**Kick-off: remote controlled tracked lawn mower for steep banks**

Councils, road contractors and orchard owners still cut steep banks by hand. They want a tracked rotary mower that one person steers by radio from safe ground.

**Work**
- Cuts 800 mm wide. Cutting height is set from the handset, at least from 30 to 130 mm.
- Works on banks of up to 45 degrees, in wet grass and over humps. It must hold still there when stopped.
- Mows at least 1,500 m² an hour.
- Runs for an hour and a half without a break, then is back at work within ten minutes.

**Size**
- Goes on a small trailer and under low branches: at most 1,300 mm long, 1,400 mm wide and 700 mm high.
- At most 320 kg.

**Safety**
- Blade tips no faster than 96.5 m/s, the limit for rotary mowers.
- A stop button on the machine, or loss of radio, stops tracks and blades within 5 seconds.
- Nothing thrown out at the sides or rear.
- No fuel may run out of its store if the machine rolls over, and dry grass must not catch fire.

**Surroundings**
- Rain, dust, clippings and stones. It will also be driven into posts at walking pace.
- On-board electrics are 24 V, so that customers' present chargers fit.
- Blades and any belts are changed with hand tools.

**Business**
- 300 a year, at a middle price: robust rather than refined.
- We have a general metalworking shop. Suppliers can offer castings, forgings, moulded plastic and rubber, machining, gears, sheet work, plating, coating and electronics.

Please come back with a layout, the load cases behind it, and an open list of what it does not yet meet.

---

**What 45 degrees asks of the tracks**

I start from the bank, because it sizes the drives. I carry 255 kg as the working mass. At 45 degrees the weight along the slope is 255 × 9.81 × 0.707 = 1,770 N. A ten-tooth sprocket on a 60 mm pitch track has an effective radius of 95.5 mm, so each side needs 84 N m. With a fifth of the ground load lost in rolling, that becomes just over 100 N m.

The mowing rate sets the speed. At 2.7 km/h an 800 mm cut covers 2,160 m² an hour, which leaves about 30% for overlap and turning. That speed is 75 rpm at the sprocket. A 3,000 rpm, 3.2 N m brushless motor through a 40:1 worm at 73% gives 93 N m, and 149 N m at the driver's 80 A limit. So the motors can climb about 38 degrees without a pause and 45 degrees for short pulls. The motors must therefore grow to 4 N m, which gives 117 N m against the 113 that 284 kg asks at 45 degrees. That carries 294 kg at most, so the final mass has to be checked, as have the reducers' rating and the room above the motors, now 4 mm. To hold the machine still, each motor needs 84/40 = 2.1 N m, and its spring-applied brake gives 4.

For energy I weigh batteries alone. Cutter and tracks together take about 6.7 kW, so an hour and a half is 10 kWh. In lead at 40 Wh/kg that is 250 kg. Lithium is lighter, but too dear here and not refilled in ten minutes. Petrol for the cutter with electric tracks wins. A belted generator feeds two 12 V, 32 Ah batteries in series.

The sprocket sits high, at z 312, and the track becomes a triangle. With the axle at rear-idler height, the 144 mm tall reducer would hang 20 mm off the ground behind the deck, or collide with the deck beside it. Up here its belly is at z 240, 35 mm above the raised deck plate.

The sprocket shaft is 25 mm C45. At the key seat I count it as 21 mm, so 149 N m gives 82 MPa in shear. The outer bearing, a 6205, sits close behind the sprocket, which leaves a 44.5 mm overhang. There the same torque's 1.6 kN of track pull adds 69 N m of bending, or 45 MPa; with the track's tension and the notches, fatigue has still to be worked out. A turned aluminium spacer passes through the side plate and lines up reducer and bearing carrier, so the accuracy of the welded frame doesn't matter there.

**A deck that carries its engine**

With the engine fixed to the frame, a belt or sliding shaft would have to follow the deck's whole travel. I put the vertical-shaft engine on the deck instead, with the blade hub straight on its 25.4 mm crankshaft. At an 800 mm tip circle and 2,300 rpm the tips run at 96.3 m/s, only 0.2% under the limit. An engine governed there under load would pass it as soon as the grass thins, so the governor is set to 2,250 rpm without load, and sealed. Forces and stopping time I still reckon at 2,300. Two blades of 450 HB wear steel swing on shoulder bolts, so that a stone folds them back. Each pulls at its bolt with about 0.33 kg × 0.31 m × 241² = 6 kN, or roughly 80 MPa of shear in the M12 thread's core.

The price is a lift of about 75 kg. Four 175 mm cranks, joined by tie rods, keep the deck level. They swing from 10 degrees above level to 35 below, and the cut goes from 150 mm down to 19. At the bottom the weight makes 736 N × 143 mm = 105 N m, and the push rods act on only 50 mm: 2.1 kN in all. Nose down on a steep bank the weight acts on the full 175 mm, which makes 2.6 kN. One 3 kN rod would leave too little for mud, so I use two at 1.3 kN each. Their 30 mm slotted eyes let the deck ride up over a hump, and keep two unequal rods from fighting.

There is no clutch. A spring-applied 8 N m brake on the generator acts through the 48:24 toothed belt as 16 N m at the crankshaft. With about 0.19 kg m² turning, 0.19 × 241/16 gives a stop in 2.9 s.

The deck's steel rim reaches 10 mm below the blades at the sides and rear. Grass enters through seven front windows between steel fingers, with slit rubber flaps behind them.

**A stiff frame on uneven ground**

Suspension would add arms and pivots in the mud at each wheel. I leave it out, and the mower then stands on two diagonal wheels on a hump. The frame must take that twist. A closed 70 × 50 × 3 tube crosses under the rear tray, on welded knees that reach out to the track beams. Its torsion constant is 4 × (47 × 67)² × 3/228 = 520,000 mm⁴; slit open, the same section would have about 2,000. I still expect the frame to warp some 10 mm, an estimate to be tested.

Each wheel runs on two sealed 6204 bearings on an M20 bolt. Half the machine on one wheel, tripled for shock, gives 1.9 kN × 19.5 mm = 37 N m at each side of the bolt: 47 MPa. The front idler moves 40 mm back and 15 mm forward on a screw to fit and tighten the track.

**Petrol, rain and sparks under one hood**

The 7.6 litre tank stands in its own drained well, behind a bulkhead that parts it from the electrics. Its floor slopes at 45 degrees to a sump, so on a steep side slope about four fifths of the fuel is still within reach. It has an unvented cap and a roll-over vent valve. The exhaust leaves through a spark arrester into the cutting chamber, where the blades' wind cools it, and not under the hood. A gutter and a seal run under the sides and rear of the control hatch.

The heavy leads from the batteries to the rear run inside the side rails. Leads and the fuel hose to the deck hang in arches with slack for the 131 mm of travel. The stop button's closed contact feeds every relay coil, so a press or a broken wire drops everything. Radio loss does the same through the board.

**Making 300 a year**

At this volume a moulded hood doesn't earn its tool. Hood and rear housing are 1.5 mm DC01, laser cut and folded, which asks for flat facets and dressed seams. The frame is S235, its main plates 3 and 4 mm, with 6 and 8 mm where load enters; it too is cut, folded and welded, then powder coated. Wheel rims are cut from standard pipe, 159, 108 and 133 mm, and the bearing seats are bored after welding so that they line up. Drive shafts, sprocket hubs and blade hub are turned C45, the sprocket is cut from S355 plate, and the lift's main pivots and the deck's hangers have bronze bushes. Tracks, engine, generator, motors, reducers, push rods and electronics are bought, but for a control board of our own design.

Assembly starts with the coated frame. Wheels, drives and tracks come first, then bumper and tank. The lift shaft follows, then the complete deck from below. Electrics, housing and hood close it. For service the hood tips forward 75 degrees, and belt and blades are reached from under the deck with spanners and a hexagon key.

**Against the memo**

The model below doesn't yet have the winch rope's anchor point, the exhaust outlet above the hood, the larger motors and generator or the heavier bumper; they hold up its release.

- Cut 800 mm, height 30 to 130 mm: met, 19 to 150 mm. There is no height sensor; the operator judges it by eye.
- 45 degree banks: missed as continuous work. About 38 degrees is continuous for the motors, and 45 degrees is for short climbs. Grip must come from the 14 mm lugs biting, since 45 degrees asks a friction of 1.0; that, the tipping angle and the engine's oil supply are to be tested. Wet grass may not give it, so a winch rope from above must take the full 2 kN as its working load and stay taut, out of the blades' reach; its anchor point has to be worked out.
- 1,500 m² an hour: met on paper, field test to follow.
- An hour and a half: fuel is met: 6.7 kW at about 0.35 kg/kWh burns 3.2 litres an hour, which gives 2.4 hours, or 1.9 on a side slope. The charge is missed with 4 N m motors on the present generator; with a larger one it is to be tested. At rated climb the drives take 100 A and the control up to 12, against the generator's 54, so the batteries last half an hour of unbroken climbing at best. Climbing half the time, 4 N m motors average 125/2 A, or 75 with the control, so the generator must give at least that, at the cutter's expense.
- Back at work in ten minutes: met for fuel, as 7.6 litres ask only 0.8 a minute. Missed for drained batteries: even the generator's 54 A returns at most 9 of their 32 Ah in that time, so the larger one must keep them charged during work.
- Size: met, 1,204 mm long, 1,219 wide, 633 high. That leaves 96 mm of length for the heavier bumper and 67 mm of height for the exhaust.
- Mass: not shown yet. 255 kg is an estimate, and the pieces may add up to nearer 284; continuous climb then falls to about 32 degrees. That leaves 36 kg under the 320 for the larger motors, generator and bumper and the exhaust pipe, which have to be weighed.
- Tip speed: 94.2 m/s at the sealed 2,250 rpm without load, 2.4% under the limit; in grass, cutter and generator work a little slower. How far the engine swings above its setting when the load drops is to be tested: it mustn't pass 2,300 rpm.
- Stop in 5 s: 2.9 s worked out for the blades. Nose down at 45 degrees each track motor's brake has 4 - 2.1 = 1.9 N m to spare, which stops about 0.0014 kg m² at 419 rad/s in 0.3 s. Both are to be tested. Holding on the bank: the brakes are strong enough; the grip is to be tested.
- Thrown stones: to be tested.
- Dry grass: missed. Exhaust can light dry clippings, so it must leave above the hood, not in the cutting chamber, by an outlet that doesn't rise with the deck; how its pipe follows the deck and lets the hood open has to be worked out.
- Post impacts: missed. Close against the front beam, the bumper would let the tracks lead it by up to 26 mm. It therefore stands 42 mm clear of the beam and 16 mm ahead of the tracks with the idlers fully forward, so that a post meets it first, except at its rounded corners: there the outer 15 mm of each track can still lead it by up to 12 mm. But it is only 25 × 2 mm tube. At 1 m/s, 284 kg brings 142 J, and the tube takes about 4 at most before it bends for good. It needs a heavier one on rubber blocks, which has to be sized and must cover the tracks' outer edges too.
- Roll-over: cap and valve shut the tank; this, the fuel line and the carburettor bowl are to be tested.
- Rain and dust: to be tested.
- 24 V charging: met for the voltage, by a 10 A socket in the rear wall; which plug and current the customers' chargers have must be asked. The engine's starter still runs on 12 V, from a battery that a converter keeps charged; whether that may stay is an open question to the buyer.
- Hand tools: met, but the mower must stand on a ramp or stands, as the raised deck leaves only 140 mm beneath it.
- Middle price: not costed.

One tight spot remains. When the deck floats up against the front beam, the front cranks clear the push rods by an estimated 2 mm, to be checked on the first machine.

design.py (build123d, millimetres) builds the pieces and their assembly, and ends with product, the parts list, where each made piece names the folder of its shop programs. Its other words: bodies: what moves as one, the first standing still; joins: how the copies of a body hold; joints: a tree, each at 0 in the pose drawn; stops: copies that meet at the end of a range; loops: pins that close a linkage; couples: gears, screws, belts and cables; followers: pushed along until they touch; rolls: how it runs on the floor; cables: drawn only; order: each copy with the way it comes from, and how far; show: about six seconds of the product at work; along: threaded on before the wire is fixed; yearly: how many are made in a year; spec: the ratings, loads, sizes and flows of such a product; drives: what moves each axis; tools: tool points with their payload. Part 1 of 5:

FILE: design.py
"""Radio-controlled tracked slope mower, 800 mm cut. x runs to its right, y forward; the cutter turns about x = y = 0."""
from math import acos, atan2, cos, degrees, hypot, pi, radians, sin, sqrt, tan

from build123d import *


SIDES = LEFT, RIGHT = -1, 1
CLEAR = {3: 3.4, 4: 4.5, 5: 5.5, 6: 6.6, 8: 9, 10: 11, 12: 13, 20: 21}  # clearance holes
WIDE_M6 = 7.5  # where a screw meets a welded tab
SEAM_GAP = 0.2  # root gap of welded sheet seams

# Frame
SIDE_X, SIDE_T = 434, 4
INNER_X = SIDE_X - SIDE_T
FRAME_TOP, FRAME_LOW, FRAME_FRONT, FRAME_REAR = 395, 148, 505, -530
NOSE = [(FRAME_FRONT, FRAME_TOP), (FRAME_FRONT, 298), (472, 215)]  # y, z of the front beam's corners
FRONT_T, FRONT_DECK_Y, FRONT_SHELF_Y, CRANK_WELL_Y = 3, 365, 364, 384
SILL_Y = (-440, 390)  # flange that carries the track beam
KNEE_T, KNEE_LOW, FRONT_KNEE, REAR_KNEE = 6, 88, (368, 290), (-418, 270)  # y, and x of the inner end
RAIL, RAIL_WALL, RAIL_Y = 50, 2, (-247, 250)
DRIVE_DOUBLER_T, PIVOT_DOUBLER_T = 8, 8  # welded inside the side plates
SLEEVE_D, SLEEVE_WALL, SLEEVE_HOLE = 12.7, 2, 13  # welded through a tube wherever a screw clamps it
CLINCH_HOLE, LOCK_WASHER_T, HOOP_WASHER_T = {4: 5.4, 6: 8.7}, 2.5, 3  # clinch nuts, wedge-lock pair, DIN 7349 M6
TUBE, TUBE_WALL, TUBE_R = 25, 2, 3  # square tube of bumper and hoop
CROSS_W, CROSS_H, CROSS_WALL, CROSS_HOLE = 50, 70, 3, 25  # the cross tube carries the frame's twist
HOOP_X, HOOP_Y, HOOP_Z, HOOP_KNEE_Z, HOOP_R = 412, -233.5, 572, 487, 75
LEG_X, ARCH_X, ARCH_Z = 375, 320, 250
TRAY_Z, TRAY_T, TRAY_Y, TRAY_STEP_Y, TRAY_TONGUE, TRAY_WALL = 291, 2, -335, -412, 232, 90
TRAY_TOP = TRAY_Z + TRAY_T
TAB, TAB_T, TAB_HOLE = 30, 6, 18  # tapped weld tab
BUMPER_X, BUMPER_Y, BUMPER_Z, BUMPER_END_Y, BUMPER_R = 597, 560, 348, 400, 90  # ahead of the tracks even with the idlers fully forward, except at its rounded corners
STUB_X, STUB_BOLTS_Y, BRACKET_T = 474, (435, 471), 4
BRACKET_BOLTS = [(422, 374), (484, 374)]

# Undercarriage
TRACK_X, TRACK_W, TRACK_PITCHES = 515, 140, 42  # 140 x 60 x 42
BAND_T, LUG_H, CORD, HORN_H, HORN_X, BAR_H = 12, 14, 5.5, 22, (8, 16.5), 13
TRACK_T = BAND_T + LUG_H
BEAM_W, BEAM_T, BEAM_TOP, BEAM_LOW, BEAM_ROOF_Y = 108, 3, 160, 42, (-452, 310)
BEAM_INSIDE = BEAM_W / 2 - BEAM_T
NOTCH_Y, NOTCH_Z = (185, 255), 88
RIB, RIBS, LONG_RIB = 8, [(300, 144), (300, 62), (-490, 52)], (-500, 136)  # y of the rear end, z
RIB_L, LONG_RIB_L = 170, 205
IDLER_D, ROLLER_D, REAR_IDLER_D, RIM_WALL = 159, 108, 133, 4  # pipe sizes
IDLER = (436, 109)
ROLLER_Y, ROLLER_PITCH = 105, 204
ROLLERS = [(ROLLER_Y - k * ROLLER_PITCH, TRACK_T + ROLLER_D / 2) for k in range(3)]
REAR_IDLER = (-498, TRACK_T + REAR_IDLER_D / 2)
AXLES = [IDLER, *ROLLERS, REAR_IDLER]
AXLE_L, AXLE_THREAD = 150, 52  # ISO 4014: both bearings sit on its plain shank
WHEEL_HALF, WHEEL_GAP, WEB_T, HUB_D, HUB_BORE = 44, 18, 3, 55, 42
WHEEL_BEARING, DRIVE_BEARING = (20, 47, 14), (25, 52, 15)  # 6204-2RS and 6205-2RS
HUB_MOUTH, STACK_PLAY = 4, 0.5  # how far the bearings lie in the hub; play a side of wheels and yoke, which the axle nut draws up
SEAT_GRIP, JOURNAL_GRIP = 0.02, 0.01  # interference of the bearing seats: N7 in the bore, k5 on the shaft
TENSION, TAKE_UP = 40, 15  # how far the idler goes back and forward
YOKE_T, YOKE_H, YOKE_BACK, BULKHEAD_T, YOKE_NUT_T = 4, 64, 88, 6, 12

# Track drive
SPROCKET = (-303, 312)
SPROCKET_TEETH, SPROCKET_R, SPROCKET_T, SPROCKET_PCD, SPROCKET_BORE = 10, 90, 12, 70, 48
REDUCER_X, REDUCER_FACE, WORM_OFFSET, MOTOR_SEAT, WORM_RATIO = 310, 53, 63, 95, 40  # size 063 worm reducer
REGISTER, FACE_D, FACE_PCD = 80, 110, 95  # its side face: spigot, rim, four M8
MOTOR_SQ, MOTOR_BOLTS, MOTOR_H, MOTOR_CAP_H = 110, 92, 114, 30
SHAFT_D, KEY_W, KEY_H, KEY_SEAT, KEYWAY_DEPTH = 25, 8, 7, 4, 3.3  # DIN 6885 key
HUB_HALF, SHAFT_FLOAT = 56, 0.8  # hollow hub of the worm wheel, and the shaft's end play in it
SHAFT_IN, SHAFT_END = REDUCER_X - HUB_HALF - SHAFT_FLOAT, 560
BEARING_X, CARRIER_FLANGE, CARRIER_D, CARRIER_PCD = 463, 17, 152, 134
SPROCKET_HUB_X, SPROCKET_HUB_L, HUB_NOSE_D = BEARING_X + DRIVE_BEARING[2], 54, 31
SPROCKET_WASHER_T, END_WASHER_T = 6, 4
DRIVE_KEYS = [(REDUCER_X, 70), (SPROCKET_HUB_X + 28, 40)]  # x of the middle, length
SPLIT_PIN_X, SPLIT_PIN_D, SHAFT_RELIEF, HUB_FLANGE_T, CARRIER_BORE = 554, 4, 13.6, 10, 44

# Deck lift: cranks
FRONT_PIVOT, REAR_PIVOT = (362, 368), (-17, 368)
ARM, LEVER, CRANK_ANGLE, CRANK_SWING = 175, 90, 10, 45  # drawn raised: the arm 10 degrees above level
ARM_END = (-ARM * cos(radians(CRANK_ANGLE)), ARM * sin(radians(CRANK_ANGLE)))
LEVER_END = (-LEVER * sin(radians(CRANK_ANGLE)), LEVER * cos(radians(CRANK_ANGLE)))
CRANK_TIP, FRONT_ARM_TIP = 14, 10  # end radii; the front arm stays clear of the push rod until the floating deck meets the front beam
CRANK_X, CRANK_T, FORK_GAP, EYE_W, ROD_END_W = 364, 8, 22, 20, 14
PUSH_X, OUTER_LEVER_X = CRANK_X + CRANK_T + FORK_GAP / 2, CRANK_X + CRANK_T + FORK_GAP
TIE_X, ROD_END_L, ROD_END_THREAD = CRANK_X - 0.5 - ROD_END_W / 2, 43, 15
PUSH_FOOT, PUSH_LUG_T, TIE_THREAD = (95, 425), 6, 35
LIFT_TUBE, LIFT_WALL, PIVOT_D, BUSH_D, BUSH_FLANGE = 32, 3, 16, 22, 7.5
PIN_D, PIN_SHANK, PIN_HOLE, PIN_GROOVE, PIN_GRIPS = 10, 9.9, 10.3, 8, (16.3, 23.3, 53.3)  # groove for DIN 6799 size 8
HANGER_T, HANGER_X, DECK_PIVOT_L = 6, CRANK_X - 2.5, 16.5
FLOAT = 30  # slot in each push rod's eye: the deck hangs on its rear end and rides up over a hump, and the rods cannot fight

# Deck, engine and cutter
CUT_W, CUT_Z = 800, 150
DECK_Z, DECK_T, DECK_R, DECK_LOW = 205, 3, 413, 140
DECK_Y = (-30, 60)  # centres of the rear and the front half: the flaps hang further from the blades than they are long
MOUTH_Z, WINDOWS, WINDOW_STEP, FINGER = 172, 7, 12, 20  # windows in the front of the rim, so many degrees apart, and the steel between them
SKIRT_T, SKIRT_Z, SKIRT_ANGLE, SKIRT_BOLT_Z, SKIRT_BOLTS, SKIRT_BOLT_STEP = 4, (136, 199), 94, 188, 5, 21
BELT_HATCH, BELT_LAP, BELT_SCREW_Y = (220, (-290, 110)), 22, (-270, -90, 90)  # opening under the belt chamber
STAND_W, STAND_Y, STAND_H, STAND_T, DECK_RIB_Y, DECK_RIB_T = 270, (-320, 135), 55, 4, 110, 4
ENGINE_Z, ENGINE_BOLTS = DECK_Z + STAND_H, 180  # four feet on a 254 circle
CRANKSHAFT_D, CRANKSHAFT_KEY, CRANKSHAFT_L, SHOULDER = 25.4, 6.35, 80, 12  # 1 inch shaft, 1/4 inch key
CRANKSHAFT_THREAD, CRANKSHAFT_PITCH, CENTRE_BOLT_L = 11.11, 1.27, 50.8  # tapped 7/16-20 UNF, for a 2 inch bolt
GENERATOR_Y, GENERATOR_BOLTS, GENERATOR_SHAFT, GENERATOR_KEY = -242, 164, 17, 5
BELT_PITCH, BELT_W, BELT_CORD, ENGINE_TEETH, GENERATOR_TEETH = 8, 20, 0.69, 48, 24  # HTD 776-8M-20
PULLEY_L, PULLEY_FLANGE, GUIDE_T, GROOVE_W, GROOVE_DEPTH = 25, 3, 2, 5.2, 3.4
PULLEY_Z = ENGINE_Z - SHOULDER - PULLEY_L
BAR_L, BAR_W, BAR_T, BAR_PILOT, BAR_BOLTS, BLADE_FLANGE_T, HUB_RECESS = 560, (108, 54), 6, 50, 76, 12, 10
BLADE_T, BLADE_W, BLADE_PIVOT, WING_L, WING_ANGLE, BEVEL = 4, 70, 255, 70, 25, 25
BLADE_SHOULDER, BLADE_SWING = (20, 4.5), (-160, 125)  # each blade swings on a shoulder bolt, until its wing meets the bar
EXHAUST_AT, ARRESTER_D, ARRESTER_GAP = (167, 240, 10), 50, 4  # the outlet under the muffler, from the engine's foot; air gap round it in the deck plate
COVER_T, COVER_Y, COVER_H = 1.2, -165, 185
COVER_SCREWS = [(y, DECK_Z + 25) for y in (-295, -185)]

# Hood and rear housing
SKIN_T, SKIN_R, SEAM_Y, SEAM = 1.5, 2.5, -217, 3
TOP_X, TOP_Z, SHOULDER_Z = 345, 591, 496
HOOD_FALL, CROWN_RISE, HOUSING_FALL = 2.8, 3.7, 3.7  # slopes away from the seam, degrees
HOOD_LOW, HOOD_FRONT, HOOD_CORNER_Y, HOOD_NOSE_X, HOOD_CHIN_X = 400, 472, 338, 288, 372
HOOD_WING, HOOD_CHEEK = (483, 27), (437, 323)
CROWN_TOP, CROWN_X, CROWN_Y, CROWN_NOSE, CROWN_R = (181, 183), 322, 325, (284, 428), 10
INTAKE, MESH_T, MESH_HOLE, MESH_PITCH, MESH_LAP = [(146, 110), (99, 329)], 1, 4.5, 7, 12
VENTS, VENT_PITCH, VENT, VENT_FIRST, VENT_DOWN = 12, 29, (13, 55), 98, 65
HANDLE_PITCH, HANDLE_Y = 120, 26
HINGE, HINGE_X, KNUCKLE_D, KNUCKLE_L, KNUCKLE_STEP, HOOD_SWING = (481, 404), 200, 18, 17, 17.8, 75
STRUT_LUG_X, STRUT_FOOT_Y, STRUT_HEAD_Y, LUG_T, STRUT_LUG_H, FOOT_T = 334, 405, 447, 4, 20, 3
HINGE_TUBE_X, HOOD_RIB, HOOD_RIB_Y = 366, (630, 20, 3), 9  # stiffen the hood's hinged edge and the edge under its handle
HEADLAMP, GROMMET_AT, GROMMET_HOLE = (230, 485), (-340, 428), 12
HOUSING_TOP_Y, HOUSING_REAR, HOUSING_CORNER_X = -584, -616, 342
PEEP = (-295, 398, 56)  # arch over the reducer: y, z, radius
TAIL_LAMP, LAMP_BOLTS, SOCKET_Z, SOCKET_BOLTS = (202, 393), 158, 355, 40
ANTENNA, HOUSING_TAB_X = (310, -268), (200, 60)
HATCH_X, HATCH_Y, HATCH_GAP, HATCH_FRONT_GAP, HATCH_DEPTH = 268, (-346, -50), 2, 4.5, 20
HATCH_PIVOT, HATCH_SWING, GUTTER_T, GUTTER_W = (-62, -11), 112, 2, 20
GUTTER_Y, GUTTER_LIP_Y, SPOUT, SPOUT_D, SPOUT_L = (-365, -90), -330, (258, -354), 10, 20
GUTTER_Z, HATCH_SEAL = -HATCH_DEPTH - 2.6, (10, 4)  # the shut hatch squeezes its seal by 35%; on the bare gutter its latch handle would still clear the housing
POCKET, POCKET_Y, POCKET_DEPTH = (188, 56), -243, 18
STOP_AT, SWITCH_X, METER_X, FLUSH_LATCH_Y, PANEL_HOLE = (-150, -240), -42, 42, -312, 22.5  # 22 mm panel devices
LATCH_SPINDLE_X, LATCH_CLAMP_SCREWS = 26, [(-26, 0), (-4, 0)]
LATCH_DOWN, LATCH_PIVOT, LATCH_TRUNNION, LATCH_REACH = 66, (-16, 9), (-28, 7.5), 58  # shut, the loop pulls 1.5 past centre
LATCH_SCREWS, KEEPER_SCREWS = [(-38, -13.5), (-38, 13.5)], [(-22, 0), (-12, 0)]

# Supply and electrics
BATTERY, BATTERY_Y, BATTERY_PLAY, BATTERY_TRAY_T = (267, 77, 170), 424, 4, 1.5
BATTERY_X, CLAMP_BOLT, CLAMP_T, CLAMP_W = BATTERY[0] / 2 + 0.1, (282, 438), 2, 36
SHELF_Z = NOSE[2][1] + FRONT_T
BATTERY_Z = SHELF_Z + BATTERY_TRAY_T
TANK, TANK_Y, TANK_T, SUMP_W, TANK_TAB_X = (390, 124, 205), -403, 1.5, 140, 170  # 7.6 litres; its floor falls at 45 degrees to the sump
FILLER_X, TAP_Y, DIP_GAP = 110, 38, 6  # the dip tube ends so far above the middle of the sump
WELL_X, WELL_REAR, WELL_TOP, WELL_DRAINS = 200, -466, 512, (150, -390)  # inside the bulkhead that parts the tank from the electrics
WELL_CORNER, EDGE_GUARD, HOSE_RISE = 20, (90, 2, 8), 9  # the bulkhead's upper front corners; length, back and legs of the guard on the left one, over which the fuel hose rises
HOSE_X, DRAIN_OUT = -216, (315, -596)  # where fuel and vent hoses come down, and where the gutter's hoses leave through the tray
BOARD, BOARD_AT, BOARD_HOLES, STANDOFF_L = (160, 100, 1.6), (50, -522), (148, 88), 10
PLUG_ROW, PLUG_H = 41, 12
PLUGS = {  # the middle of each upright header on the board
    **{name: (x, PLUG_ROW) for name, x in {"contactor": -60, "supply": -46, "head lamps": -32, "left lift": -18, "hatch": 5, "right lift": 28, "engine": 42, "starter": 56}.items()},
    **{name: (x, -PLUG_ROW) for name, x in {"driver": -58, "charge": -2, "receiver": -38, "tail lamps": 42, "converter": 56}.items()}}
STARTER_BATTERY, STARTER_BATTERY_AT = (150, 87, 93), (325, -470)
BATTERY_PAD, PAD_GAP, BOSS_L = (100, 22, 6), 4, 12
GUARD_X, GUARD_TAB_X, GUARD_REACH = 245, 100, 116
UNITS = {  # place on the tray, and the distance along x between the two M4 screws
    "Motor driver": ((-150, -514), 186), "Contactor": ((-300, -550), 62), "Main fuse": ((-365, -470), 96),
    "Starter solenoid": ((185, -500), 58), "Receiver": ((180, -560), 58), "Converter": ((275, -550), 86),
    "Battery strap": (STARTER_BATTERY_AT, 182)}


# ---------------------------------------------------------------- Sketch and feature helpers

def polar(r, angle):
    return r * cos(radians(angle)), r * sin(radians(angle))


def shifted(a, b):
    return a[0] + b[0], a[1] + b[1]


def corners(w, h):
    return [(i * w / 2, j * h / 2) for i in SIDES for j in SIDES]


def symmetric(half):
    """An outline from its right half."""
    return [*half, *[(-p[0], *p[1:]) for p in reversed(half) if p[0]]]


def outline(points):
    """A face through corners (x, y), or (x, y, radius) where rounded."""
    spots, stops = [Vector(*p[:2]) for p in points], []
    for k, here in enumerate(spots):
        radius = points[k][2] if len(points[k]) > 2 else 0
        back, on = (spots[k - 1] - here).normalized(), (spots[(k + 1) % len(spots)] - here).normalized()
        half = radians(back.get_angle(on)) / 2
        if radius:
            stops.append((here + back * (radius / tan(half)), here + (back + on).normalized() * (radius / sin(half) - radius), here + on * (radius / tan(half))))
        else:
            stops.append((here,))
    edges = []
    for last, stop in zip(stops[-1:] + stops, stops):
        if (stop[0] - last[-1]).length > 1e-6:
            edges.append(Edge.make_line(last[-1], stop[0]))
        if len(stop) == 3:
            edges.append(Edge.make_three_point_arc(*stop))
    face = Face(Wire(edges))
    return face if face.normal_at().Z > 0 else -face


def bent_section(points, t, r):
    """The section of a bent strip: one skin runs through the points, the metal lies to its left, r is the inside radius."""
    spots, skin, other = [Vector(*p) for p in points], [], []
    ways = [(b - a).normalized() for a, b in zip(spots, spots[1:])]
    for here, a, b in zip(spots, ways[:1] + ways, ways + ways[-1:]):
        turn, mitre = a.cross(b).Z, Vector(0, 0, 1).cross(a + b) * (t / (1 + a.dot(b)))
        radii = (0, 0) if abs(turn) < 1e-9 else (r + t, r) if turn > 0 else (r, r + t)
        skin.append((here.X, here.Y, radii[0]))
        other.append((here.X + mitre.X, here.Y + mitre.Y, radii[1]))
    return outline(skin + other[::-1])


def wrapped(circles):
    """For circles (x, y, r) that a band goes round anticlockwise: each with the angles at which the band meets and leaves it."""
    leaves = []
    for a, b in zip(circles, circles[1:] + circles[:1]):
        leaves.append(degrees(atan2(b[1] - a[1], b[0] - a[0]) - acos((a[2] - b[2]) / hypot(b[0] - a[0], b[1] - a[1]))))
    return [(c, leaves[k - 1], leaves[k - 1] + (leaves[k] - leaves[k - 1]) % 360) for k, c in enumerate(circles)]


def hull(circles, grow=0):
    """The face inside a band round the circles."""
    arcs = [[shifted(c, polar(c[2] + grow, a)) for a in (meets, (meets + leaves) / 2, leaves)] for c, meets, leaves in wrapped(circles)]
    return Face(Wire([e for k, arc in enumerate(arcs) for e in (Edge.make_line(arcs[k - 1][2], arc[0]), Edge.make_three_point_arc(*arc))]))


def prism(face, low, high, plane=Plane.XY, mode=Mode.ADD):
    """Feature: a face of that plane, extruded between two heights."""
    extrude(plane.offset(low) * face, amount=high - low, dir=plane.z_dir, mode=mode)


def block(x, y, z, r=0, plane=Plane.XY, mode=Mode.ADD):
    """Feature: a block between limits (from, to), or of a size about 0, with its upright edges rounded."""
    x, y, z = (sorted(v) if isinstance(v, (tuple, list)) else (-v / 2, v / 2) for v in (x, y, z))
    prism(outline([(x[0], y[0], r), (x[1], y[0], r), (x[1], y[1], r), (x[0], y[1], r)]), *z, plane, mode)


def bosses(spots, d, low, high, plane=Plane.XY, mode=Mode.ADD):
    """Feature: round bosses at points of that plane."""
    with BuildSketch(plane.offset(low)) as sketch:
        with Locations(*spots):
            Circle(d / 2)
    extrude(sketch.sketch, amount=high - low, dir=plane.z_dir, mode=mode)


def holes(spots, d, low=-50, high=50, plane=Plane.XY):
    bosses(spots, d, low, high, plane, Mode.SUBTRACT)


def slots(spots, length, width, low=-50, high=50, plane=Plane.XY, angle=0, mode=Mode.SUBTRACT):
    with BuildSketch(plane.offset(low)) as sketch:
        with Locations(*spots):
            SlotOverall(length, width, rotation=angle)
    extrude(sketch.sketch, amount=high - low, dir=plane.z_dir, mode=mode)


def turned(profile, plane=Plane.XY, mode=Mode.ADD):
    """Feature: a profile of (diameter, z) or (diameter, z, chamfer) turned about that plane's normal."""
    spots, points = [Vector(p[0] / 2, p[1]) for p in profile], []
    for k, here in enumerate(spots):
        near = (spots[k - 1], spots[(k + 1) % len(spots)])
        points += [here + (n - here).normalized() * profile[k][2] for n in near] if len(profile[k]) > 2 else [here]
    revolve(plane * (Plane.XZ * outline([(p.X, p.Y) for p in points])), Axis(plane.origin, plane.z_dir), mode=mode)


def keyway(bore, width, depth, low, high):
    """Feature: a hub's keyway toward +x."""
    block((0, bore / 2 + depth), width, (low, high), mode=Mode.SUBTRACT)


def folded(facets, inside, t, r, base=0):
    """Feature: sheet folded over facets (outer corners, number of the facet that it is bent from), as far as they hang on the facet base.
    Other edges that two facets share are welded seams. inside is a point within the shell."""
    rims, normals, blank = [], [], []
    for points, parent in facets:
        blank.append(len(blank) if parent is None else blank[parent])
        rim = [Vector(p) for p in points]
        normal = sum((a.cross(b) for a, b in zip(rim, rim[1:] + rim[:1])), Vector()).normalized()
        way = 1 if normal.dot(rim[0] - Vector(inside)) > 0 else -1
        rims.append(rim[::way])
        normals.append(normal * way)
    edges = [(k, a, b) for k, rim in enumerate(rims) for a, b in zip(rim, rim[1:] + rim[:1])]
    beyond = lambda a, b: next((k for k, c, d in edges if min((a - d).length, (b - c).length) < 0.01 and (b - a).get_angle(c - d) < 0.01), None)
    bends, solids = {}, []
    own = [k for k in range(len(facets)) if blank[k] == base]
    for k in own:
        rim, normal, lines = rims[k], normals[k], []
        for a, b in zip(rim, rim[1:] + rim[:1]):
            other, way = beyond(a, b), (b - a).normalized()
            bent = other is not None and (facets[k][1] == other or facets[other][1] == k)
            back = 0 if other is None else (r * bent + t) * tan(radians(normal.get_angle(normals[other])) / 2) + SEAM_GAP / 2 * (not bent and blank[k] == blank[other])
            lines.append((a + normal.cross(way) * back, way, other if bent else None))
        trimmed = [q + v * ((p - q).cross(u).dot(normal) / v.cross(u).dot(normal)) for (p, u, _), (q, v, _) in zip(lines[-1:] + lines, lines)]
        solids.append(Solid.extrude(Face(Wire.make_polygon(trimmed)), normal * -t))
        for i, (_, way, other) in enumerate(lines):
            if other is not None:
                after = (i + 1) % len(lines)
                relief = [t * (lines[j][2] is not None) for j in (i - 1, after)]
                bends[k, other] = trimmed[i] + way * relief[0], trimmed[after] - way * relief[1]
    for k in own:
        parent = facets[k][1]
        if parent is not None:
            (a, b), (c, d), down = bends[parent, k], bends[k, parent], -normals[parent]
            way = (b - a).normalized()
            a, b = a + way * max(0, (d - a).dot(way)), b + way * min(0, (c - b).dot(way))
            strip = Face(Wire.make_polygon([a, b, b + down * t, a + down * t]))
            solids.append(Solid.revolve(strip, normals[parent].get_angle(normals[k]), Axis(a + down * (r + t), way)))
    add(solids)


def pan(x, y, depth, t, r, open_at=()):
    """Feature: a tray with its top at z = 0 and its sides bent down; open_at leaves out sides 0 (-y), 1 (+x), 2 (+y) or 3 (-x)."""
    top = [(x[0], y[0]), (x[1], y[0]), (x[1], y[1]), (x[0], y[1])]
    walls = [([(*a, 0), (*b, 0), (*b, -depth), (*a, -depth)], 0) for k, (a, b) in enumerate(zip(top, top[1:] + top[:1])) if k not in open_at]
    folded([([(*p, 0) for p in top], None), *walls], (sum(x) / 2, sum(y) / 2, -depth), t, r)


def hexagon(flats, low, high, plane=Plane.XY, mode=Mode.ADD):
    prism(outline([polar(flats / sqrt(3), 60 * k) for k in range(6)]), low, high, plane, mode)


def tube_section(size, wall, r):
    return outline([(*p, r) for p in symmetric([(size / 2, -size / 2), (size / 2, size / 2)])]) - outline(
        [(*p, r - wall) for p in symmetric([(size / 2 - wall, wall - size / 2), (size / 2 - wall, size / 2 - wall)])])


def facing(at, normal, x=None):
    """The place whose z runs along normal."""
    return Location(Plane(at, x_dir=x or ((0, 1, 0) if normal[0] else (1, 0, 0)), z_dir=normal))


def outward(side, x, yz):
    """On that side of the machine, x from the middle, with z pointing out and y up."""
    return facing((side * x, *yz), (side, 0, 0), (0, side, 0))


def inward(side, x, yz):
    return facing((side * x, *yz), (-side, 0, 0), (0, -side, 0))


def upright(x, yz):
    """A plate drawn in y and z, about its middle plane."""
    return facing((x, *yz), (1, 0, 0))


def placed(piece, places):
    return [place * piece for place in places]


O = [(0, 0)]
ACROSS = Plane((0, 0, 0), (1, 0, 0), (0, -1, 0))  # x across, y up, z to the rear
FLIP = Rot(180, 0, 0)


# ---------------------------------------------------------------- Hood, rear housing and hatch

def sloped(angle):
    """The plane through the top of the seam that rises forward by that angle."""
    return Plane((0, SEAM_Y, TOP_Z), (1, 0, 0), (0, -sin(radians(angle)), cos(radians(angle))))


def shoulder(top, side):
    """The sloping shoulder beside a top plane: x runs forward from the seam, z out."""
    edge = Vector(side * TOP_X, SEAM_Y, TOP_Z)
    normal = (Vector(side * SIDE_X, SEAM_Y, SHOULDER_Z) - edge).cross(top.y_dir) * side
    return Plane(edge, top.y_dir, normal.normalized())


def onto(plane, x, y):
    """The point of a plane above x, y."""
    o, n = plane.origin, plane.z_dir
    return x, y, o.Z - (n.X * (x - o.X) + n.Y * (y - o.Y)) / n.Z


def under(point, z):
    return point[0], point[1], z


def flipped(points):
    return [(-x, y, z) for x, y, z in points]


def with_sides(middle, side):
    """Facets in the middle, then those of the right side and their mirror images; side facets count on from the middle ones."""
    return middle + side + [(flipped(points), k if k < len(middle) else k + len(side)) for points, k in side]


HOOD_TOP, CROWN, HOUSING_TOP = sloped(-HOOD_FALL), sloped(CROWN_RISE), sloped(HOUSING_FALL)
HOOD_REAR, HOUSING_FRONT = SEAM_Y + SEAM / 2, SEAM_Y - SEAM / 2
CROWN_FOOT = [onto(HOOD_TOP, *p) for p in ((CROWN_X, SEAM_Y), (CROWN_X, CROWN_Y), CROWN_NOSE)]
REAR_WALL = ACROSS.offset(-HOUSING_REAR)
FRONT_WALL = Plane((0, HOOD_FRONT, 0), (-1, 0, 0), (0, 1, 0))


def latch_seat(side):
    return shoulder(HOUSING_TOP, side).location * Pos(0, -side * LATCH_DOWN)


def loop_bar(side):
    """The middle of the shut loop's cross bar, from the hood's shoulder."""
    return shoulder(HOOD_TOP, side).to_local_coords((latch_seat(side) * Pos(LATCH_TRUNNION[0] + LATCH_REACH, 0, LATCH_TRUNNION[1])).position)


def keeper_seat(side):
    """On the hood, under the loop's cross bar and square to it."""
    hood, bar = shoulder(HOOD_TOP, side), loop_bar(side)
    return Plane(hood.from_local_coords((bar.X, bar.Y)), Plane(latch_seat(side)).y_dir.cross(hood.z_dir), hood.z_dir).location


def lamp_bolts(lamp):
    return [(side * lamp[0] + way * LAMP_BOLTS / 2, lamp[1]) for side in SIDES for way in SIDES]


def hood_facets():
    """The shell hangs on the rim (0), the nose on the front (1); the seams between them are welded and dressed."""
    slope = shoulder(HOOD_TOP, RIGHT)
    rear, corner, nose = (onto(HOOD_TOP, *p) for p in ((TOP_X, HOOD_REAR), (TOP_X, HOOD_CORNER_Y), (HOOD_NOSE_X, HOOD_FRONT)))
    hip, wing, cheek = (onto(slope, *p) for p in ((SIDE_X, HOOD_REAR), HOOD_WING, HOOD_CHEEK))
    chin = onto(Plane(corner, z_dir=(Vector(nose) - Vector(corner)).cross(Vector(cheek) - Vector(corner))), HOOD_CHIN_X, HOOD_FRONT)
    skirt = lambda a, b: [a, b, under(b, HOOD_LOW), under(a, HOOD_LOW)]
    opening = [onto(HOOD_TOP, x, max(y, HOOD_REAR)) for x, y, _ in CROWN_FOOT]
    return with_sides(
        [(symmetric([*opening[::-1], rear, corner, nose]), None), (symmetric([nose, chin, under(chin, HOOD_LOW)]), None)],
        [([rear, corner, cheek, wing, hip], 0), ([corner, nose, chin, cheek], 1), (skirt(hip, wing), 2), (skirt(wing, cheek), 2), (skirt(cheek, chin), 3)])


def make_hood_shell():
    with BuildPart() as hood:
        folded(hood_facets(), (0, 0, HOOD_LOW), SKIN_T, SKIN_R)
        for side in SIDES:
            with BuildSketch(shoulder(HOOD_TOP, side)):
                with Locations((VENT_FIRST + (VENTS - 1) * VENT_PITCH / 2, -side * VENT_DOWN)):
                    with GridLocations(VENT_PITCH, 0, VENTS, 1):
                        Rectangle(*VENT)
            extrude(amount=-2 * SKIN_T, mode=Mode.SUBTRACT)
            holes(KEEPER_SCREWS, CLEAR[4], -3, 3, Plane(keeper_seat(side)))
    return hood.part


def make_hood_nose():
    with BuildPart() as nose:
        folded(hood_facets(), (0, 0, HOOD_LOW), SKIN_T, SKIN_R, base=1)
        for side in SIDES:
            block((side * HEADLAMP[0] - 66, side * HEADLAMP[0] + 66), (HEADLAMP[1] - 21, HEADLAMP[1] + 21), 6, 6, FRONT_WALL, Mode.SUBTRACT)
            for way in SIDES:  # clear of the frame's knuckles
                block((side * HINGE_X + way * KNUCKLE_L / 2, side * HINGE_X + way * (1.5 * KNUCKLE_L + 3)), (HOOD_LOW - 5, HINGE[1] + 8), 6, 1, FRONT_WALL, Mode.SUBTRACT)
        holes(lamp_bolts(HEADLAMP), CLEAR[6], -3, 3, FRONT_WALL)
    return nose.part


def make_hood_crown():
    rear, corner, nose = CROWN_FOOT
    peak = onto(CROWN, *CROWN_TOP)
    facets = with_sides([(symmetric([rear, peak]), None), (symmetric([peak, nose]), 0)], [([rear, corner, peak], 0), ([corner, nose, peak], 2)])
    with BuildPart() as crown:
        folded(facets, (0, 0, HOOD_LOW), SKIN_T, CROWN_R)
        block(2 * TOP_X, (SEAM_Y - 10, HOOD_REAR), (TOP_Z - 20, TOP_Z + 20), mode=Mode.SUBTRACT)
        prism(outline(symmetric([(*p, 10) for p in INTAKE])), -3, 3, CROWN, Mode.SUBTRACT)
        holes([(side * HANDLE_PITCH / 2, HANDLE_Y) for side in SIDES], CLEAR[6], -3, 3, CROWN)
    return crown.part


MESH_EDGE = symmetric([(INTAKE[0][0] + MESH_LAP + 3, INTAKE[0][1] - MESH_LAP), (INTAKE[1][0] + MESH_LAP - 3, INTAKE[1][1] + MESH_LAP)])


def mesh_rows():
    """Staggered rows of holes that fill the intake: y, x of the first hole, number of holes."""
    (x0, y0), (x1, y1) = INTAKE
    step, rows = round(MESH_PITCH * sin(pi / 3), 1), []
    for k in range(int((y1 - y0) / step) + 1):
        half = x0 + (x1 - x0) * k * step / (y1 - y0)
        count = 2 * int(half / MESH_PITCH + k % 2 / 2) + 1 - k % 2
        rows.append((y0 + k * step, -(count - 1) * MESH_PITCH / 2, count))
    return rows


def make_intake_mesh():
    perforation = [Wire.make_circle(MESH_HOLE / 2, Plane((x + k * MESH_PITCH, y))) for y, x, count in mesh_rows() for k in range(count)]
    with BuildPart() as mesh:
        extrude(Face(outline(MESH_EDGE).outer_wire(), perforation), amount=MESH_T, dir=(0, 0, 1), clean=False)
    return mesh.part


def housing_facets():
    """The housing hangs on the top (0), its back on the rear wall (2)."""
    slope = shoulder(HOUSING_TOP, RIGHT)
    front, back = (onto(HOUSING_TOP, TOP_X, y) for y in (HOUSING_FRONT, HOUSING_TOP_Y))
    hip, knee = (onto(slope, SIDE_X, y) for y in (HOUSING_FRONT, FRAME_REAR - 1))
    crease = (HOUSING_CORNER_X, HOUSING_REAR, knee[2])
    return with_sides(
        [(symmetric([front, back]), None), (symmetric([back, crease]), 0), (symmetric([crease, under(crease, TRAY_Z)]), None)],
        [([front, back, knee, hip], 0), ([hip, knee, under(knee, FRAME_TOP), under(hip, FRAME_TOP)], 3),
         ([crease, knee, under(knee, TRAY_Z), under(crease, TRAY_Z)], 2), ([back, crease, knee], 5)])


def make_rear_housing():
    with BuildPart() as housing:
        folded(housing_facets(), (0, SPROCKET[0], FRAME_TOP), SKIN_T, SKIN_R)
        block(2 * (HATCH_X + HATCH_GAP), (HATCH_Y[0] - HATCH_GAP, HATCH_Y[1] + HATCH_FRONT_GAP), 6, 2, HOUSING_TOP, Mode.SUBTRACT)
        holes([ANTENNA], 12.5, -3, 3, HOUSING_TOP)
        holes([PEEP[:2]], 2 * PEEP[2], -SIDE_X - 1, SIDE_X + 1, Plane.YZ)
        for side in SIDES:
            holes(LATCH_SCREWS, CLEAR[4], -3, 3, Plane(latch_seat(side)))
    return housing.part


def make_housing_back():
    with BuildPart() as back:
        folded(housing_facets(), (0, SPROCKET[0], FRAME_TOP), SKIN_T, SKIN_R, base=2)
        for side in SIDES:
            with BuildSketch(REAR_WALL):
                with Locations((side * (TAIL_LAMP[0] + 32), TAIL_LAMP[1])):
                    with GridLocations(16, 0, 5, 1):
                        Rectangle(11, 48)
                with Locations((side * (TAIL_LAMP[0] - 41), TAIL_LAMP[1])):
                    with GridLocations(0, 18, 1, 3):
                        Rectangle(51, 12)
            extrude(amount=-2 * SKIN_T, mode=Mode.SUBTRACT)
        holes(lamp_bolts(TAIL_LAMP), CLEAR[6], -3, 3, REAR_WALL)
        holes([(0, SOCKET_Z)], PANEL_HOLE, -3, 3, REAR_WALL)
        holes([(side * SOCKET_BOLTS / 2, SOCKET_Z) for side in SIDES], CLEAR[4], -3, 3, REAR_WALL)
    return back.part


def make_hatch():
    with BuildPart() as hatch:
        pan((-HATCH_X, HATCH_X), HATCH_Y, HATCH_DEPTH, SKIN_T, SKIN_T)
        block(POCKET[0], (POCKET_Y - POCKET[1] / 2, POCKET_Y + POCKET[1] / 2), 6, 1, mode=Mode.SUBTRACT)
        holes([STOP_AT], PANEL_HOLE, -3, 3)
        slots([(0, FLUSH_LATCH_Y)], 78.5, 22.5, -3, 3)
        holes([HATCH_PIVOT], CLEAR[5], -HATCH_X, HATCH_X, Plane.YZ)
    return hatch.part


def make_switch_pocket():
    """Drawn floor upward."""
    x, y = (v / 2 + SKIN_T for v in POCKET)
    with BuildPart() as pocket:
        pan((-x, x), (-y, y), POCKET_DEPTH, SKIN_T, SKIN_T)
        holes([(SWITCH_X, 0)], PANEL_HOLE)
        block((METER_X - 30.25, METER_X + 30.25), 26.5, 6, 1, mode=Mode.SUBTRACT)
        for side in SIDES:  # drains in its two low corners
            block((side * (x - 14), side * (x - 8)), (y - 6, y), (-6, 0), mode=Mode.SUBTRACT)
    return pocket.part


def make_hatch_gutter():
    """Under the sides and the rear of the opening: it carries the hatch's pivots, seal and latch, and leads the rain to two spouts."""
    x, inner, (rear, front), low, top = HATCH_X + HATCH_GAP + GUTTER_T, HATCH_X + HATCH_GAP - GUTTER_W, GUTTER_Y, GUTTER_Z - GUTTER_T, -SKIN_T
    floor = symmetric([(x, rear, low), (x, front, low), (inner, front, low), (inner, GUTTER_LIP_Y, low)])
    wall = [(x, y, z) for y, z in ((rear, low), (front, low), (front, 2 - HATCH_DEPTH), (HATCH_Y[1], 2 - HATCH_DEPTH), (HATCH_Y[1], top), (rear, top))]
    with BuildPart() as gutter:
        folded(with_sides([(floor, None), (symmetric([(x, rear, low), (x, rear, top)]), 0)], [(wall, 0)]), (0, HATCH_Y[0], -10), GUTTER_T, GUTTER_T)
        holes([HATCH_PIVOT], CLEAR[5], -x, x, Plane.YZ)
        holes([(side * SPOUT[0], SPOUT[1]) for side in SIDES], SPOUT_D - 2)
    return gutter.part


def make_hatch_seal():
    """On the gutter's floor, under the hatch's side and rear flanges."""
    (w, t), x, rear, front = HATCH_SEAL, HATCH_X + 0.5, HATCH_Y[0] - 2, GUTTER_Y[1] - 10
    with BuildPart() as seal:
        prism(outline(symmetric([(x, rear), (x, front), (x - w, front), (x - w, rear + w)])), 0, t)
    return seal.part


def make_drain_spout():
    return ring(SPOUT_D - 2, SPOUT_D, SPOUT_L)


def make_weld_tab():
    """Welded on along y = 0, tapped M6."""
    with BuildPart() as tab:
        prism(outline(symmetric([(TAB / 2, 0), (TAB / 2, TAB, 6)])), 0, TAB_T)
        holes([(0, TAB_HOLE)], 6)
    return tab.part


def make_hood_foot():
    """Welded inside the skirt; it rests on a rubber buffer."""
    with BuildPart() as foot:
        prism(outline(symmetric([(TAB / 2, 0), (TAB / 2, 44, 6)])), 0, FOOT_T)
    return foot.part


def make_hinge_knuckle():
    with BuildPart() as knuckle:
        turned([(PIN_HOLE, 0), (KNUCKLE_D, 0, 0.5), (KNUCKLE_D, KNUCKLE_L, 0.5), (PIN_HOLE, KNUCKLE_L)])
    return knuckle.part


def make_strut_lug():
    """Its long foot spreads the strut's force over the hood's sheet."""
    with BuildPart() as lug:
        prism(outline(symmetric([(60, -STRUT_LUG_H), (60, 6 - STRUT_LUG_H, 3), (8, 12, 12)])), -LUG_T / 2, LUG_T / 2)
        holes(O, PIN_HOLE)
    return lug.part


def make_strut_bracket():
    """About the strut's foot; it goes through the top deck and is welded under it and to the front wall."""
    wall, below, low = FRAME_FRONT - FRONT_T - STRUT_FOOT_Y, -STRUT_LUG_H - FRONT_T, -108
    with BuildPart() as bracket:
        prism(outline([(-18, -40, 6), (wall - 17, low), (wall, low), (wall, below - 6), (wall - 6, below), (18, below), (18, -STRUT_LUG_H), (11, 12, 10), (-11, 12, 10), (-18, -STRUT_LUG_H)]), -LUG_T / 2, LUG_T / 2)
        holes(O, PIN_HOLE)
    return bracket.part


def make_hinge_tube():
    with BuildPart() as tube:
        prism(tube_section(TUBE, TUBE_WALL, TUBE_R), -HINGE_TUBE_X, HINGE_TUBE_X)
    return tube.part


def make_hood_rib():
    """Welded on along y = 0."""
    length, depth, t = HOOD_RIB
    with BuildPart() as bar:
        prism(outline(symmetric([(length / 2, 0), (length / 2, -8), (length / 2 - 90, -depth)])), -t / 2, t / 2)
    return bar.part


# ---------------------------------------------------------------- Frame and bumper

FACE_BOLTS = [polar(FACE_PCD / 2, 45 + 90 * k) for k in range(4)]
FLANGE_BOLTS = [polar(CARRIER_PCD / 2, 90 * k) for k in range(4)]


def side_plate(side):
    sill, plane = TRACK_X - BEAM_W / 2, Plane.YZ.offset(side * (SIDE_X - SIDE_T / 2))
    relief = [(SILL_Y[1] + 5, FRAME_LOW), (SILL_Y[1] + 5, FRAME_LOW + 14, 2), (SILL_Y[1], FRAME_LOW + 14, 2), (SILL_Y[1], FRAME_LOW + 10)]
    relief += [(sum(SILL_Y) - p[0], *p[1:]) for p in reversed(relief)]
    section = [(INNER_X, FRAME_LOW + 10), (INNER_X, FRAME_LOW), (sill, FRAME_LOW)]
    with BuildPart() as plate:
        prism(outline([*NOSE, (445, FRAME_LOW, 10), *relief, (FRAME_REAR, FRAME_LOW), (FRAME_REAR, FRAME_TOP)]), -SIDE_T / 2, SIDE_T / 2, plane)
        prism(bent_section([(side * x, z) for x, z in section[::side]], SIDE_T, SIDE_T), -SILL_Y[1], -SILL_Y[0], ACROSS)
        holes([FRONT_PIVOT, REAR_PIVOT], 10.3, plane=plane)
        holes(BRACKET_BOLTS, CLEAR[8], plane=plane)
        holes([SPROCKET], FACE_D + 0.5, plane=plane)
        holes([shifted(SPROCKET, p) for p in FLANGE_BOLTS], CLEAR[8], plane=plane)
    return plate.part


def make_side_plate_left():
    return side_plate(LEFT)


def make_side_plate_right():
    return side_plate(RIGHT)


def make_drive_doubler():
    """About the sprocket's axis, tapped M8 for the bearing carrier; it spreads the track's pull, and its toe is welded under the rail."""
    rail_y, rail_z = RAIL_Y[0] - SPROCKET[0], FRAME_TOP - RAIL - SPROCKET[1]
    with BuildPart() as plate:
        prism(outline([(-90, -81, 30), (96, -81, 30), (96, rail_z), (rail_y - 3, rail_z), (rail_y - 3, 81, 6), (-90, 81, 30)]), -DRIVE_DOUBLER_T / 2, DRIVE_DOUBLER_T / 2)
        holes(O, FACE_D + 0.5)
        holes(FLANGE_BOLTS, 8)
    return plate.part


def knee(inner_x, top):
    """Goes under side plate and sill to the track beam, and takes the beam's moment up to a cross member."""
    flank, bend = TRACK_X - BEAM_W / 2, 2 * SIDE_T
    with BuildPart() as plate:
        prism(outline([(inner_x, top), (inner_x, top - 8, 6), (INNER_X, KNEE_LOW, 30), (flank, KNEE_LOW), (flank, FRAME_LOW), (INNER_X, FRAME_LOW, bend - 0.5), (INNER_X, top)]), -KNEE_T / 2, KNEE_T / 2)
    return plate.part


def make_front_knee():
    return knee(FRONT_KNEE[1], NOSE[2][1])


def make_rear_knee():
    return knee(REAR_KNEE[1], TRAY_Z - CROSS_H)


def make_pivot_doubler():
    """About the front pivot."""
    with BuildPart() as plate:
        block((-62, 46), (-43, 21), PIVOT_DOUBLER_T, 8)
        holes(O, CLEAR[10])
    return plate.part


def make_tube_sleeve():
    return ring(SLEEVE_D - 2 * SLEEVE_WALL, SLEEVE_D, TUBE)


def track_beam(side):
    """An inverted channel about x = 0, notched on its outer side for a spanner on the tension screw."""
    half, (rear, front), eave = BEAM_W / 2, BEAM_ROOF_Y, BEAM_TOP - 8
    flank = [(front, BEAM_TOP), (front, eave), (474, eave, 15), (494, IDLER[1], 70), (470, BEAM_LOW + 4, 25), (front, BEAM_LOW), (-506, BEAM_LOW, 40),
             (-534, REAR_IDLER[1], 50), (-512, eave - 4, 15), (rear, eave), (rear, BEAM_TOP)]
    with BuildPart() as beam:
        prism(bent_section([(half, BEAM_LOW), (half, BEAM_TOP), (-half, BEAM_TOP), (-half, BEAM_LOW)], BEAM_T, BEAM_T), -520, 560, ACROSS)
        prism(outline(flank), -half, half, Plane.YZ, Mode.INTERSECT)
        block((side * half, -side * (half - 24)), NOTCH_Y, (NOTCH_Z, BEAM_TOP), mode=Mode.SUBTRACT)
        holes(AXLES[1:], CLEAR[20], -half, half, Plane.YZ)
        slots([(IDLER[0] + (TAKE_UP - TENSION) / 2, IDLER[1])], TENSION + TAKE_UP + CLEAR[20], CLEAR[20], -half, half, Plane.YZ)
    return beam.part


def make_track_beam_left():
    return track_beam(LEFT)


def make_track_beam_right():
    return track_beam(RIGHT)


def rib(length):
    with BuildPart() as bar:
        bosses(O, RIB, 0, length)
    return bar.part


def make_beam_rib():
    return rib(RIB_L)


def make_long_beam_rib():
    return rib(LONG_RIB_L)


def bulkhead(bore=0):
    """Closes the track beam's section, about the height of the idler's axle."""
    half, top = BEAM_INSIDE, BEAM_TOP - BEAM_T - IDLER[1]
    with BuildPart() as plate:
        prism(outline(symmetric([(half, -35), (half, top - 6), (half - 6, top)])), 0, BULKHEAD_T)
        if bore:
            holes(O, bore)
    return plate.part


def make_tension_bulkhead():
    return bulkhead(CLEAR[12])


def make_knee_bulkhead():
    return bulkhead()


def make_front_beam():
    """Top deck, nose and battery shelf."""
    section = [(FRONT_SHELF_Y, NOSE[2][1]), *NOSE[::-1], (FRONT_DECK_Y, FRAME_TOP)]
    well = [(412, FRONT_DECK_Y - 5), (412, CRANK_WELL_Y, 5), (298, CRANK_WELL_Y), (298, HOOD_FRONT - 4, 10)]
    with BuildPart() as beam:
        prism(bent_section(section, FRONT_T, FRONT_T), -INNER_X, INNER_X, Plane.YZ)
        prism(outline(symmetric(well)), FRAME_TOP - 10, FRAME_TOP, mode=Mode.SUBTRACT)
        slots([(side * HINGE_X, HINGE[0]) for side in SIDES], KNUCKLE_L + 7, 8, FRAME_TOP - FRONT_T, FRAME_TOP)  # clear of the hood's knuckles
        block((STRUT_LUG_X - LUG_T / 2 - SEAM_GAP, STRUT_LUG_X + LUG_T / 2 + SEAM_GAP), (FRONT_DECK_Y, STRUT_FOOT_Y + 18 + SEAM_GAP), (FRAME_TOP - FRONT_T, FRAME_TOP), mode=Mode.SUBTRACT)
        holes([GROMMET_AT], GROMMET_HOLE, FRAME_TOP - FRONT_T, FRAME_TOP)
        holes([(side * CLAMP_BOLT[0], CLAMP_BOLT[1]) for side in SIDES], CLEAR[6], 0, SHELF_Z)
        holes([(side * 380, BATTERY_Y + 20) for side in SIDES], 20, 0, SHELF_Z)  # drains
    return beam.part

def make_rear_plate():
    with BuildPart() as plate:
        prism(outline(symmetric([(INNER_X, TRAY_Z), (INNER_X, FRAME_LOW), (LEG_X, FRAME_LOW, 10), (ARCH_X, ARCH_Z, 20)])), 0, SIDE_T)
    return plate.part


def unit_screws(name):
    (x, y), pitch = UNITS[name]
    return [(x + way * pitch / 2, y) for way in SIDES]


UNIT_SCREWS = [p for name in UNITS for p in unit_screws(name)]
BOARD_POSTS = [shifted(BOARD_AT, p) for p in corners(*BOARD_HOLES)]
TANK_SCREWS = [(side * TANK_TAB_X, TANK_Y + way * (TANK[1] / 2 - TANK_T - TAB_HOLE)) for way in SIDES for side in SIDES]
HOUSING_SCREWS = [(side * HOUSING_TAB_X[1], HOUSING_REAR + SKIN_T + TAB_HOLE) for side in SIDES]


def make_tray():
    """Floor of the rear bay; its front wall keeps the clippings out."""
    lip = TRAY_Y - 10
    floor = [(TRAY_TONGUE, lip), (TRAY_TONGUE, TRAY_STEP_Y, 5), (INNER_X, TRAY_STEP_Y), (INNER_X, FRAME_REAR + 1), (HOUSING_CORNER_X - 3, HOUSING_REAR + 3)]
    with BuildPart() as tray:
        prism(outline(symmetric(floor)), TRAY_Z, TRAY_TOP)
        prism(bent_section([(lip, TRAY_Z), (TRAY_Y, TRAY_Z), (TRAY_Y, TRAY_Z + TRAY_WALL)], TRAY_T, TRAY_T), -TRAY_TONGUE, TRAY_TONGUE, Plane.YZ)
        drains = [(side * x, y) for side in SIDES for x, y in (WELL_DRAINS, DRAIN_OUT)]
        for spots, d in ((UNIT_SCREWS, CLINCH_HOLE[4]), (BOARD_POSTS, 4.2), (TANK_SCREWS + HOUSING_SCREWS, WIDE_M6), (drains, 14), ([(HOSE_X, TANK_Y)], GROMMET_HOLE)):
            holes(spots, d, TRAY_Z, TRAY_TOP)
    return tray.part


RAIL_PIVOT, RAIL_HOLE = (REAR_PIVOT[0], REAR_PIVOT[1] - FRAME_TOP + RAIL / 2), PIVOT_D


def make_side_rail():
    """Along y; the rear crank's pin goes through it."""
    with BuildPart() as rail:
        prism(tube_section(RAIL, RAIL_WALL, 2 * RAIL_WALL), -RAIL_Y[1], -RAIL_Y[0], ACROSS)
        holes([RAIL_PIVOT], RAIL_HOLE, plane=Plane.YZ)
    return rail.part


CROSS_Y = TRAY_STEP_Y - CROSS_W / 2
CROSS_HOLES = [(y - CROSS_Y, x) for x, y in TANK_SCREWS if y < TANK_Y]


def make_cross_tube():
    """A socket reaches the tank's rear screws through its two holes, which also vent and drain it."""
    with BuildPart() as tube:
        block(CROSS_W, CROSS_H, 2 * INNER_X, 2 * CROSS_WALL)
        block(CROSS_W - 2 * CROSS_WALL, CROSS_H - 2 * CROSS_WALL, 2 * INNER_X, CROSS_WALL, mode=Mode.SUBTRACT)
        holes(CROSS_HOLES, CROSS_HOLE, plane=ACROSS)
    return tube.part


HOOP_PATH = symmetric([(HOOP_X, FRAME_TOP), (HOOP_X, HOOP_KNEE_Z), (HOOP_X - (HOOP_Z - HOOP_KNEE_Z), HOOP_Z)])
BUMPER_PATH = symmetric([(BUMPER_X, BUMPER_END_Y), (BUMPER_X, BUMPER_Y)])


def bent_tube(path, radius):
    """Feature: square tube along a path in the xy plane."""
    with BuildLine(mode=Mode.PRIVATE) as line:
        FilletPolyline(*path, radius=radius)
    start = Plane(path[0], (1, 0, 0), Vector(path[1]) - Vector(path[0]))
    sweep(start * tube_section(TUBE, TUBE_WALL, TUBE_R), line.wire())


HOOP_REAR = HOOP_Y - TUBE / 2
HOOP_BOLTS = [(side * HOUSING_TAB_X[0], onto(HOUSING_TOP.offset(-SKIN_T), 0, HOOP_REAR - TAB_T)[2] - TAB_HOLE) for side in SIDES]


def make_roll_hoop():
    with BuildPart() as hoop:
        bent_tube(HOOP_PATH, HOOP_R)
        holes(HOOP_BOLTS, SLEEVE_HOLE)
    return hoop.part


def make_bumper():
    with BuildPart() as bumper:
        bent_tube(BUMPER_PATH, BUMPER_R)
    return bumper.part


STUB_Y = (BUMPER_END_Y + 4, BUMPER_Y - TUBE / 2)


def make_bumper_stub():
    with BuildPart() as stub:
        prism(tube_section(TUBE, TUBE_WALL, TUBE_R), -STUB_Y[1], -STUB_Y[0], ACROSS)
        holes([(0, y) for y in STUB_BOLTS_Y], SLEEVE_HOLE)
    return stub.part


BRACKET_Y = sum(y for y, _ in BRACKET_BOLTS) / 2


def make_bumper_bracket():
    """An angle on the side plate, about its middle in y; it serves either side."""
    low, reach = BUMPER_Z - TUBE / 2 - BRACKET_T, STUB_X - SIDE_X
    with BuildPart() as bracket:
        prism(bent_section([(0, FRAME_TOP - 6), (0, low), (reach + 20, low)], BRACKET_T, BRACKET_T), -48, 48, ACROSS)
        holes([(y - BRACKET_Y, z) for y, z in BRACKET_BOLTS], CLEAR[8], plane=Plane.YZ)
        holes([(reach, y - BRACKET_Y) for y in STUB_BOLTS_Y], CLEAR[8], low, low + BRACKET_T)
    return bracket.part


# ---------------------------------------------------------------- Tracks and wheels

TRACK_WHEELS = [(*IDLER, IDLER_D / 2), (*SPROCKET, SPROCKET_R), (*REAR_IDLER, REAR_IDLER_D / 2), (*ROLLERS[0], ROLLER_D / 2)]
LUG_SECTIONS = {  # height on the band: outline; the lugs flare into the band
    BAND_T - 4: [(10, -17), (38, -14), (69, -17), (69, 14), (54, 14, 7), (51, 26, 6), (23, 26, 6), (20, 14, 7), (10, 14)],
    BAND_T + 5: [(13, -9), (38, -6), (65, -9), (65, 7), (47, 7, 6), (45, 18, 4), (29, 18, 4), (27, 7, 6), (13, 7)],
    TRACK_T: [(16, -7), (38, -4), (62, -7), (62, 5), (45, 5, 6), (43, 16, 3), (31, 16, 3), (29, 5, 6), (16, 5)]}
MOULD_SEAM = 3  # pitches from the sprocket to the flash line across the band
BAR_PHASE = 118  # degrees from +y round the sprocket to a drive bar


def track_stations(phase):
    """A plane at each pitch on the band's inner face: x across, y along the band, z out."""
    runs, wraps = [], wrapped(TRACK_WHEELS)
    for k, (c, meets, leaves) in enumerate(wraps):
        d = TRACK_WHEELS[(k + 1) % len(wraps)]
        runs += [(radians(leaves - meets) * (c[2] + CORD), c, meets, True), (sqrt(hypot(d[0] - c[0], d[1] - c[1]) ** 2 - (d[2] - c[2]) ** 2), c, leaves, False)]
    length, planes = sum(run[0] for run in runs), []
    start = runs[0][0] + runs[1][0] + radians((BAR_PHASE - runs[2][2]) % 360) * (SPROCKET_R + CORD)
    for k in range(TRACK_PITCHES):
        s = (start + (k + phase) * length / TRACK_PITCHES) % length
        for span, c, angle, curved in runs:
            if s <= span:
                break
            s -= span
        angle, s = (angle + degrees(s / (c[2] + CORD)), 0) if curved else (angle, s)
        planes.append(Plane((0, *shifted(shifted(c, polar(c[2], angle)), polar(s, angle + 90))), (-1, 0, 0), (0, *polar(1, angle))))
    return planes
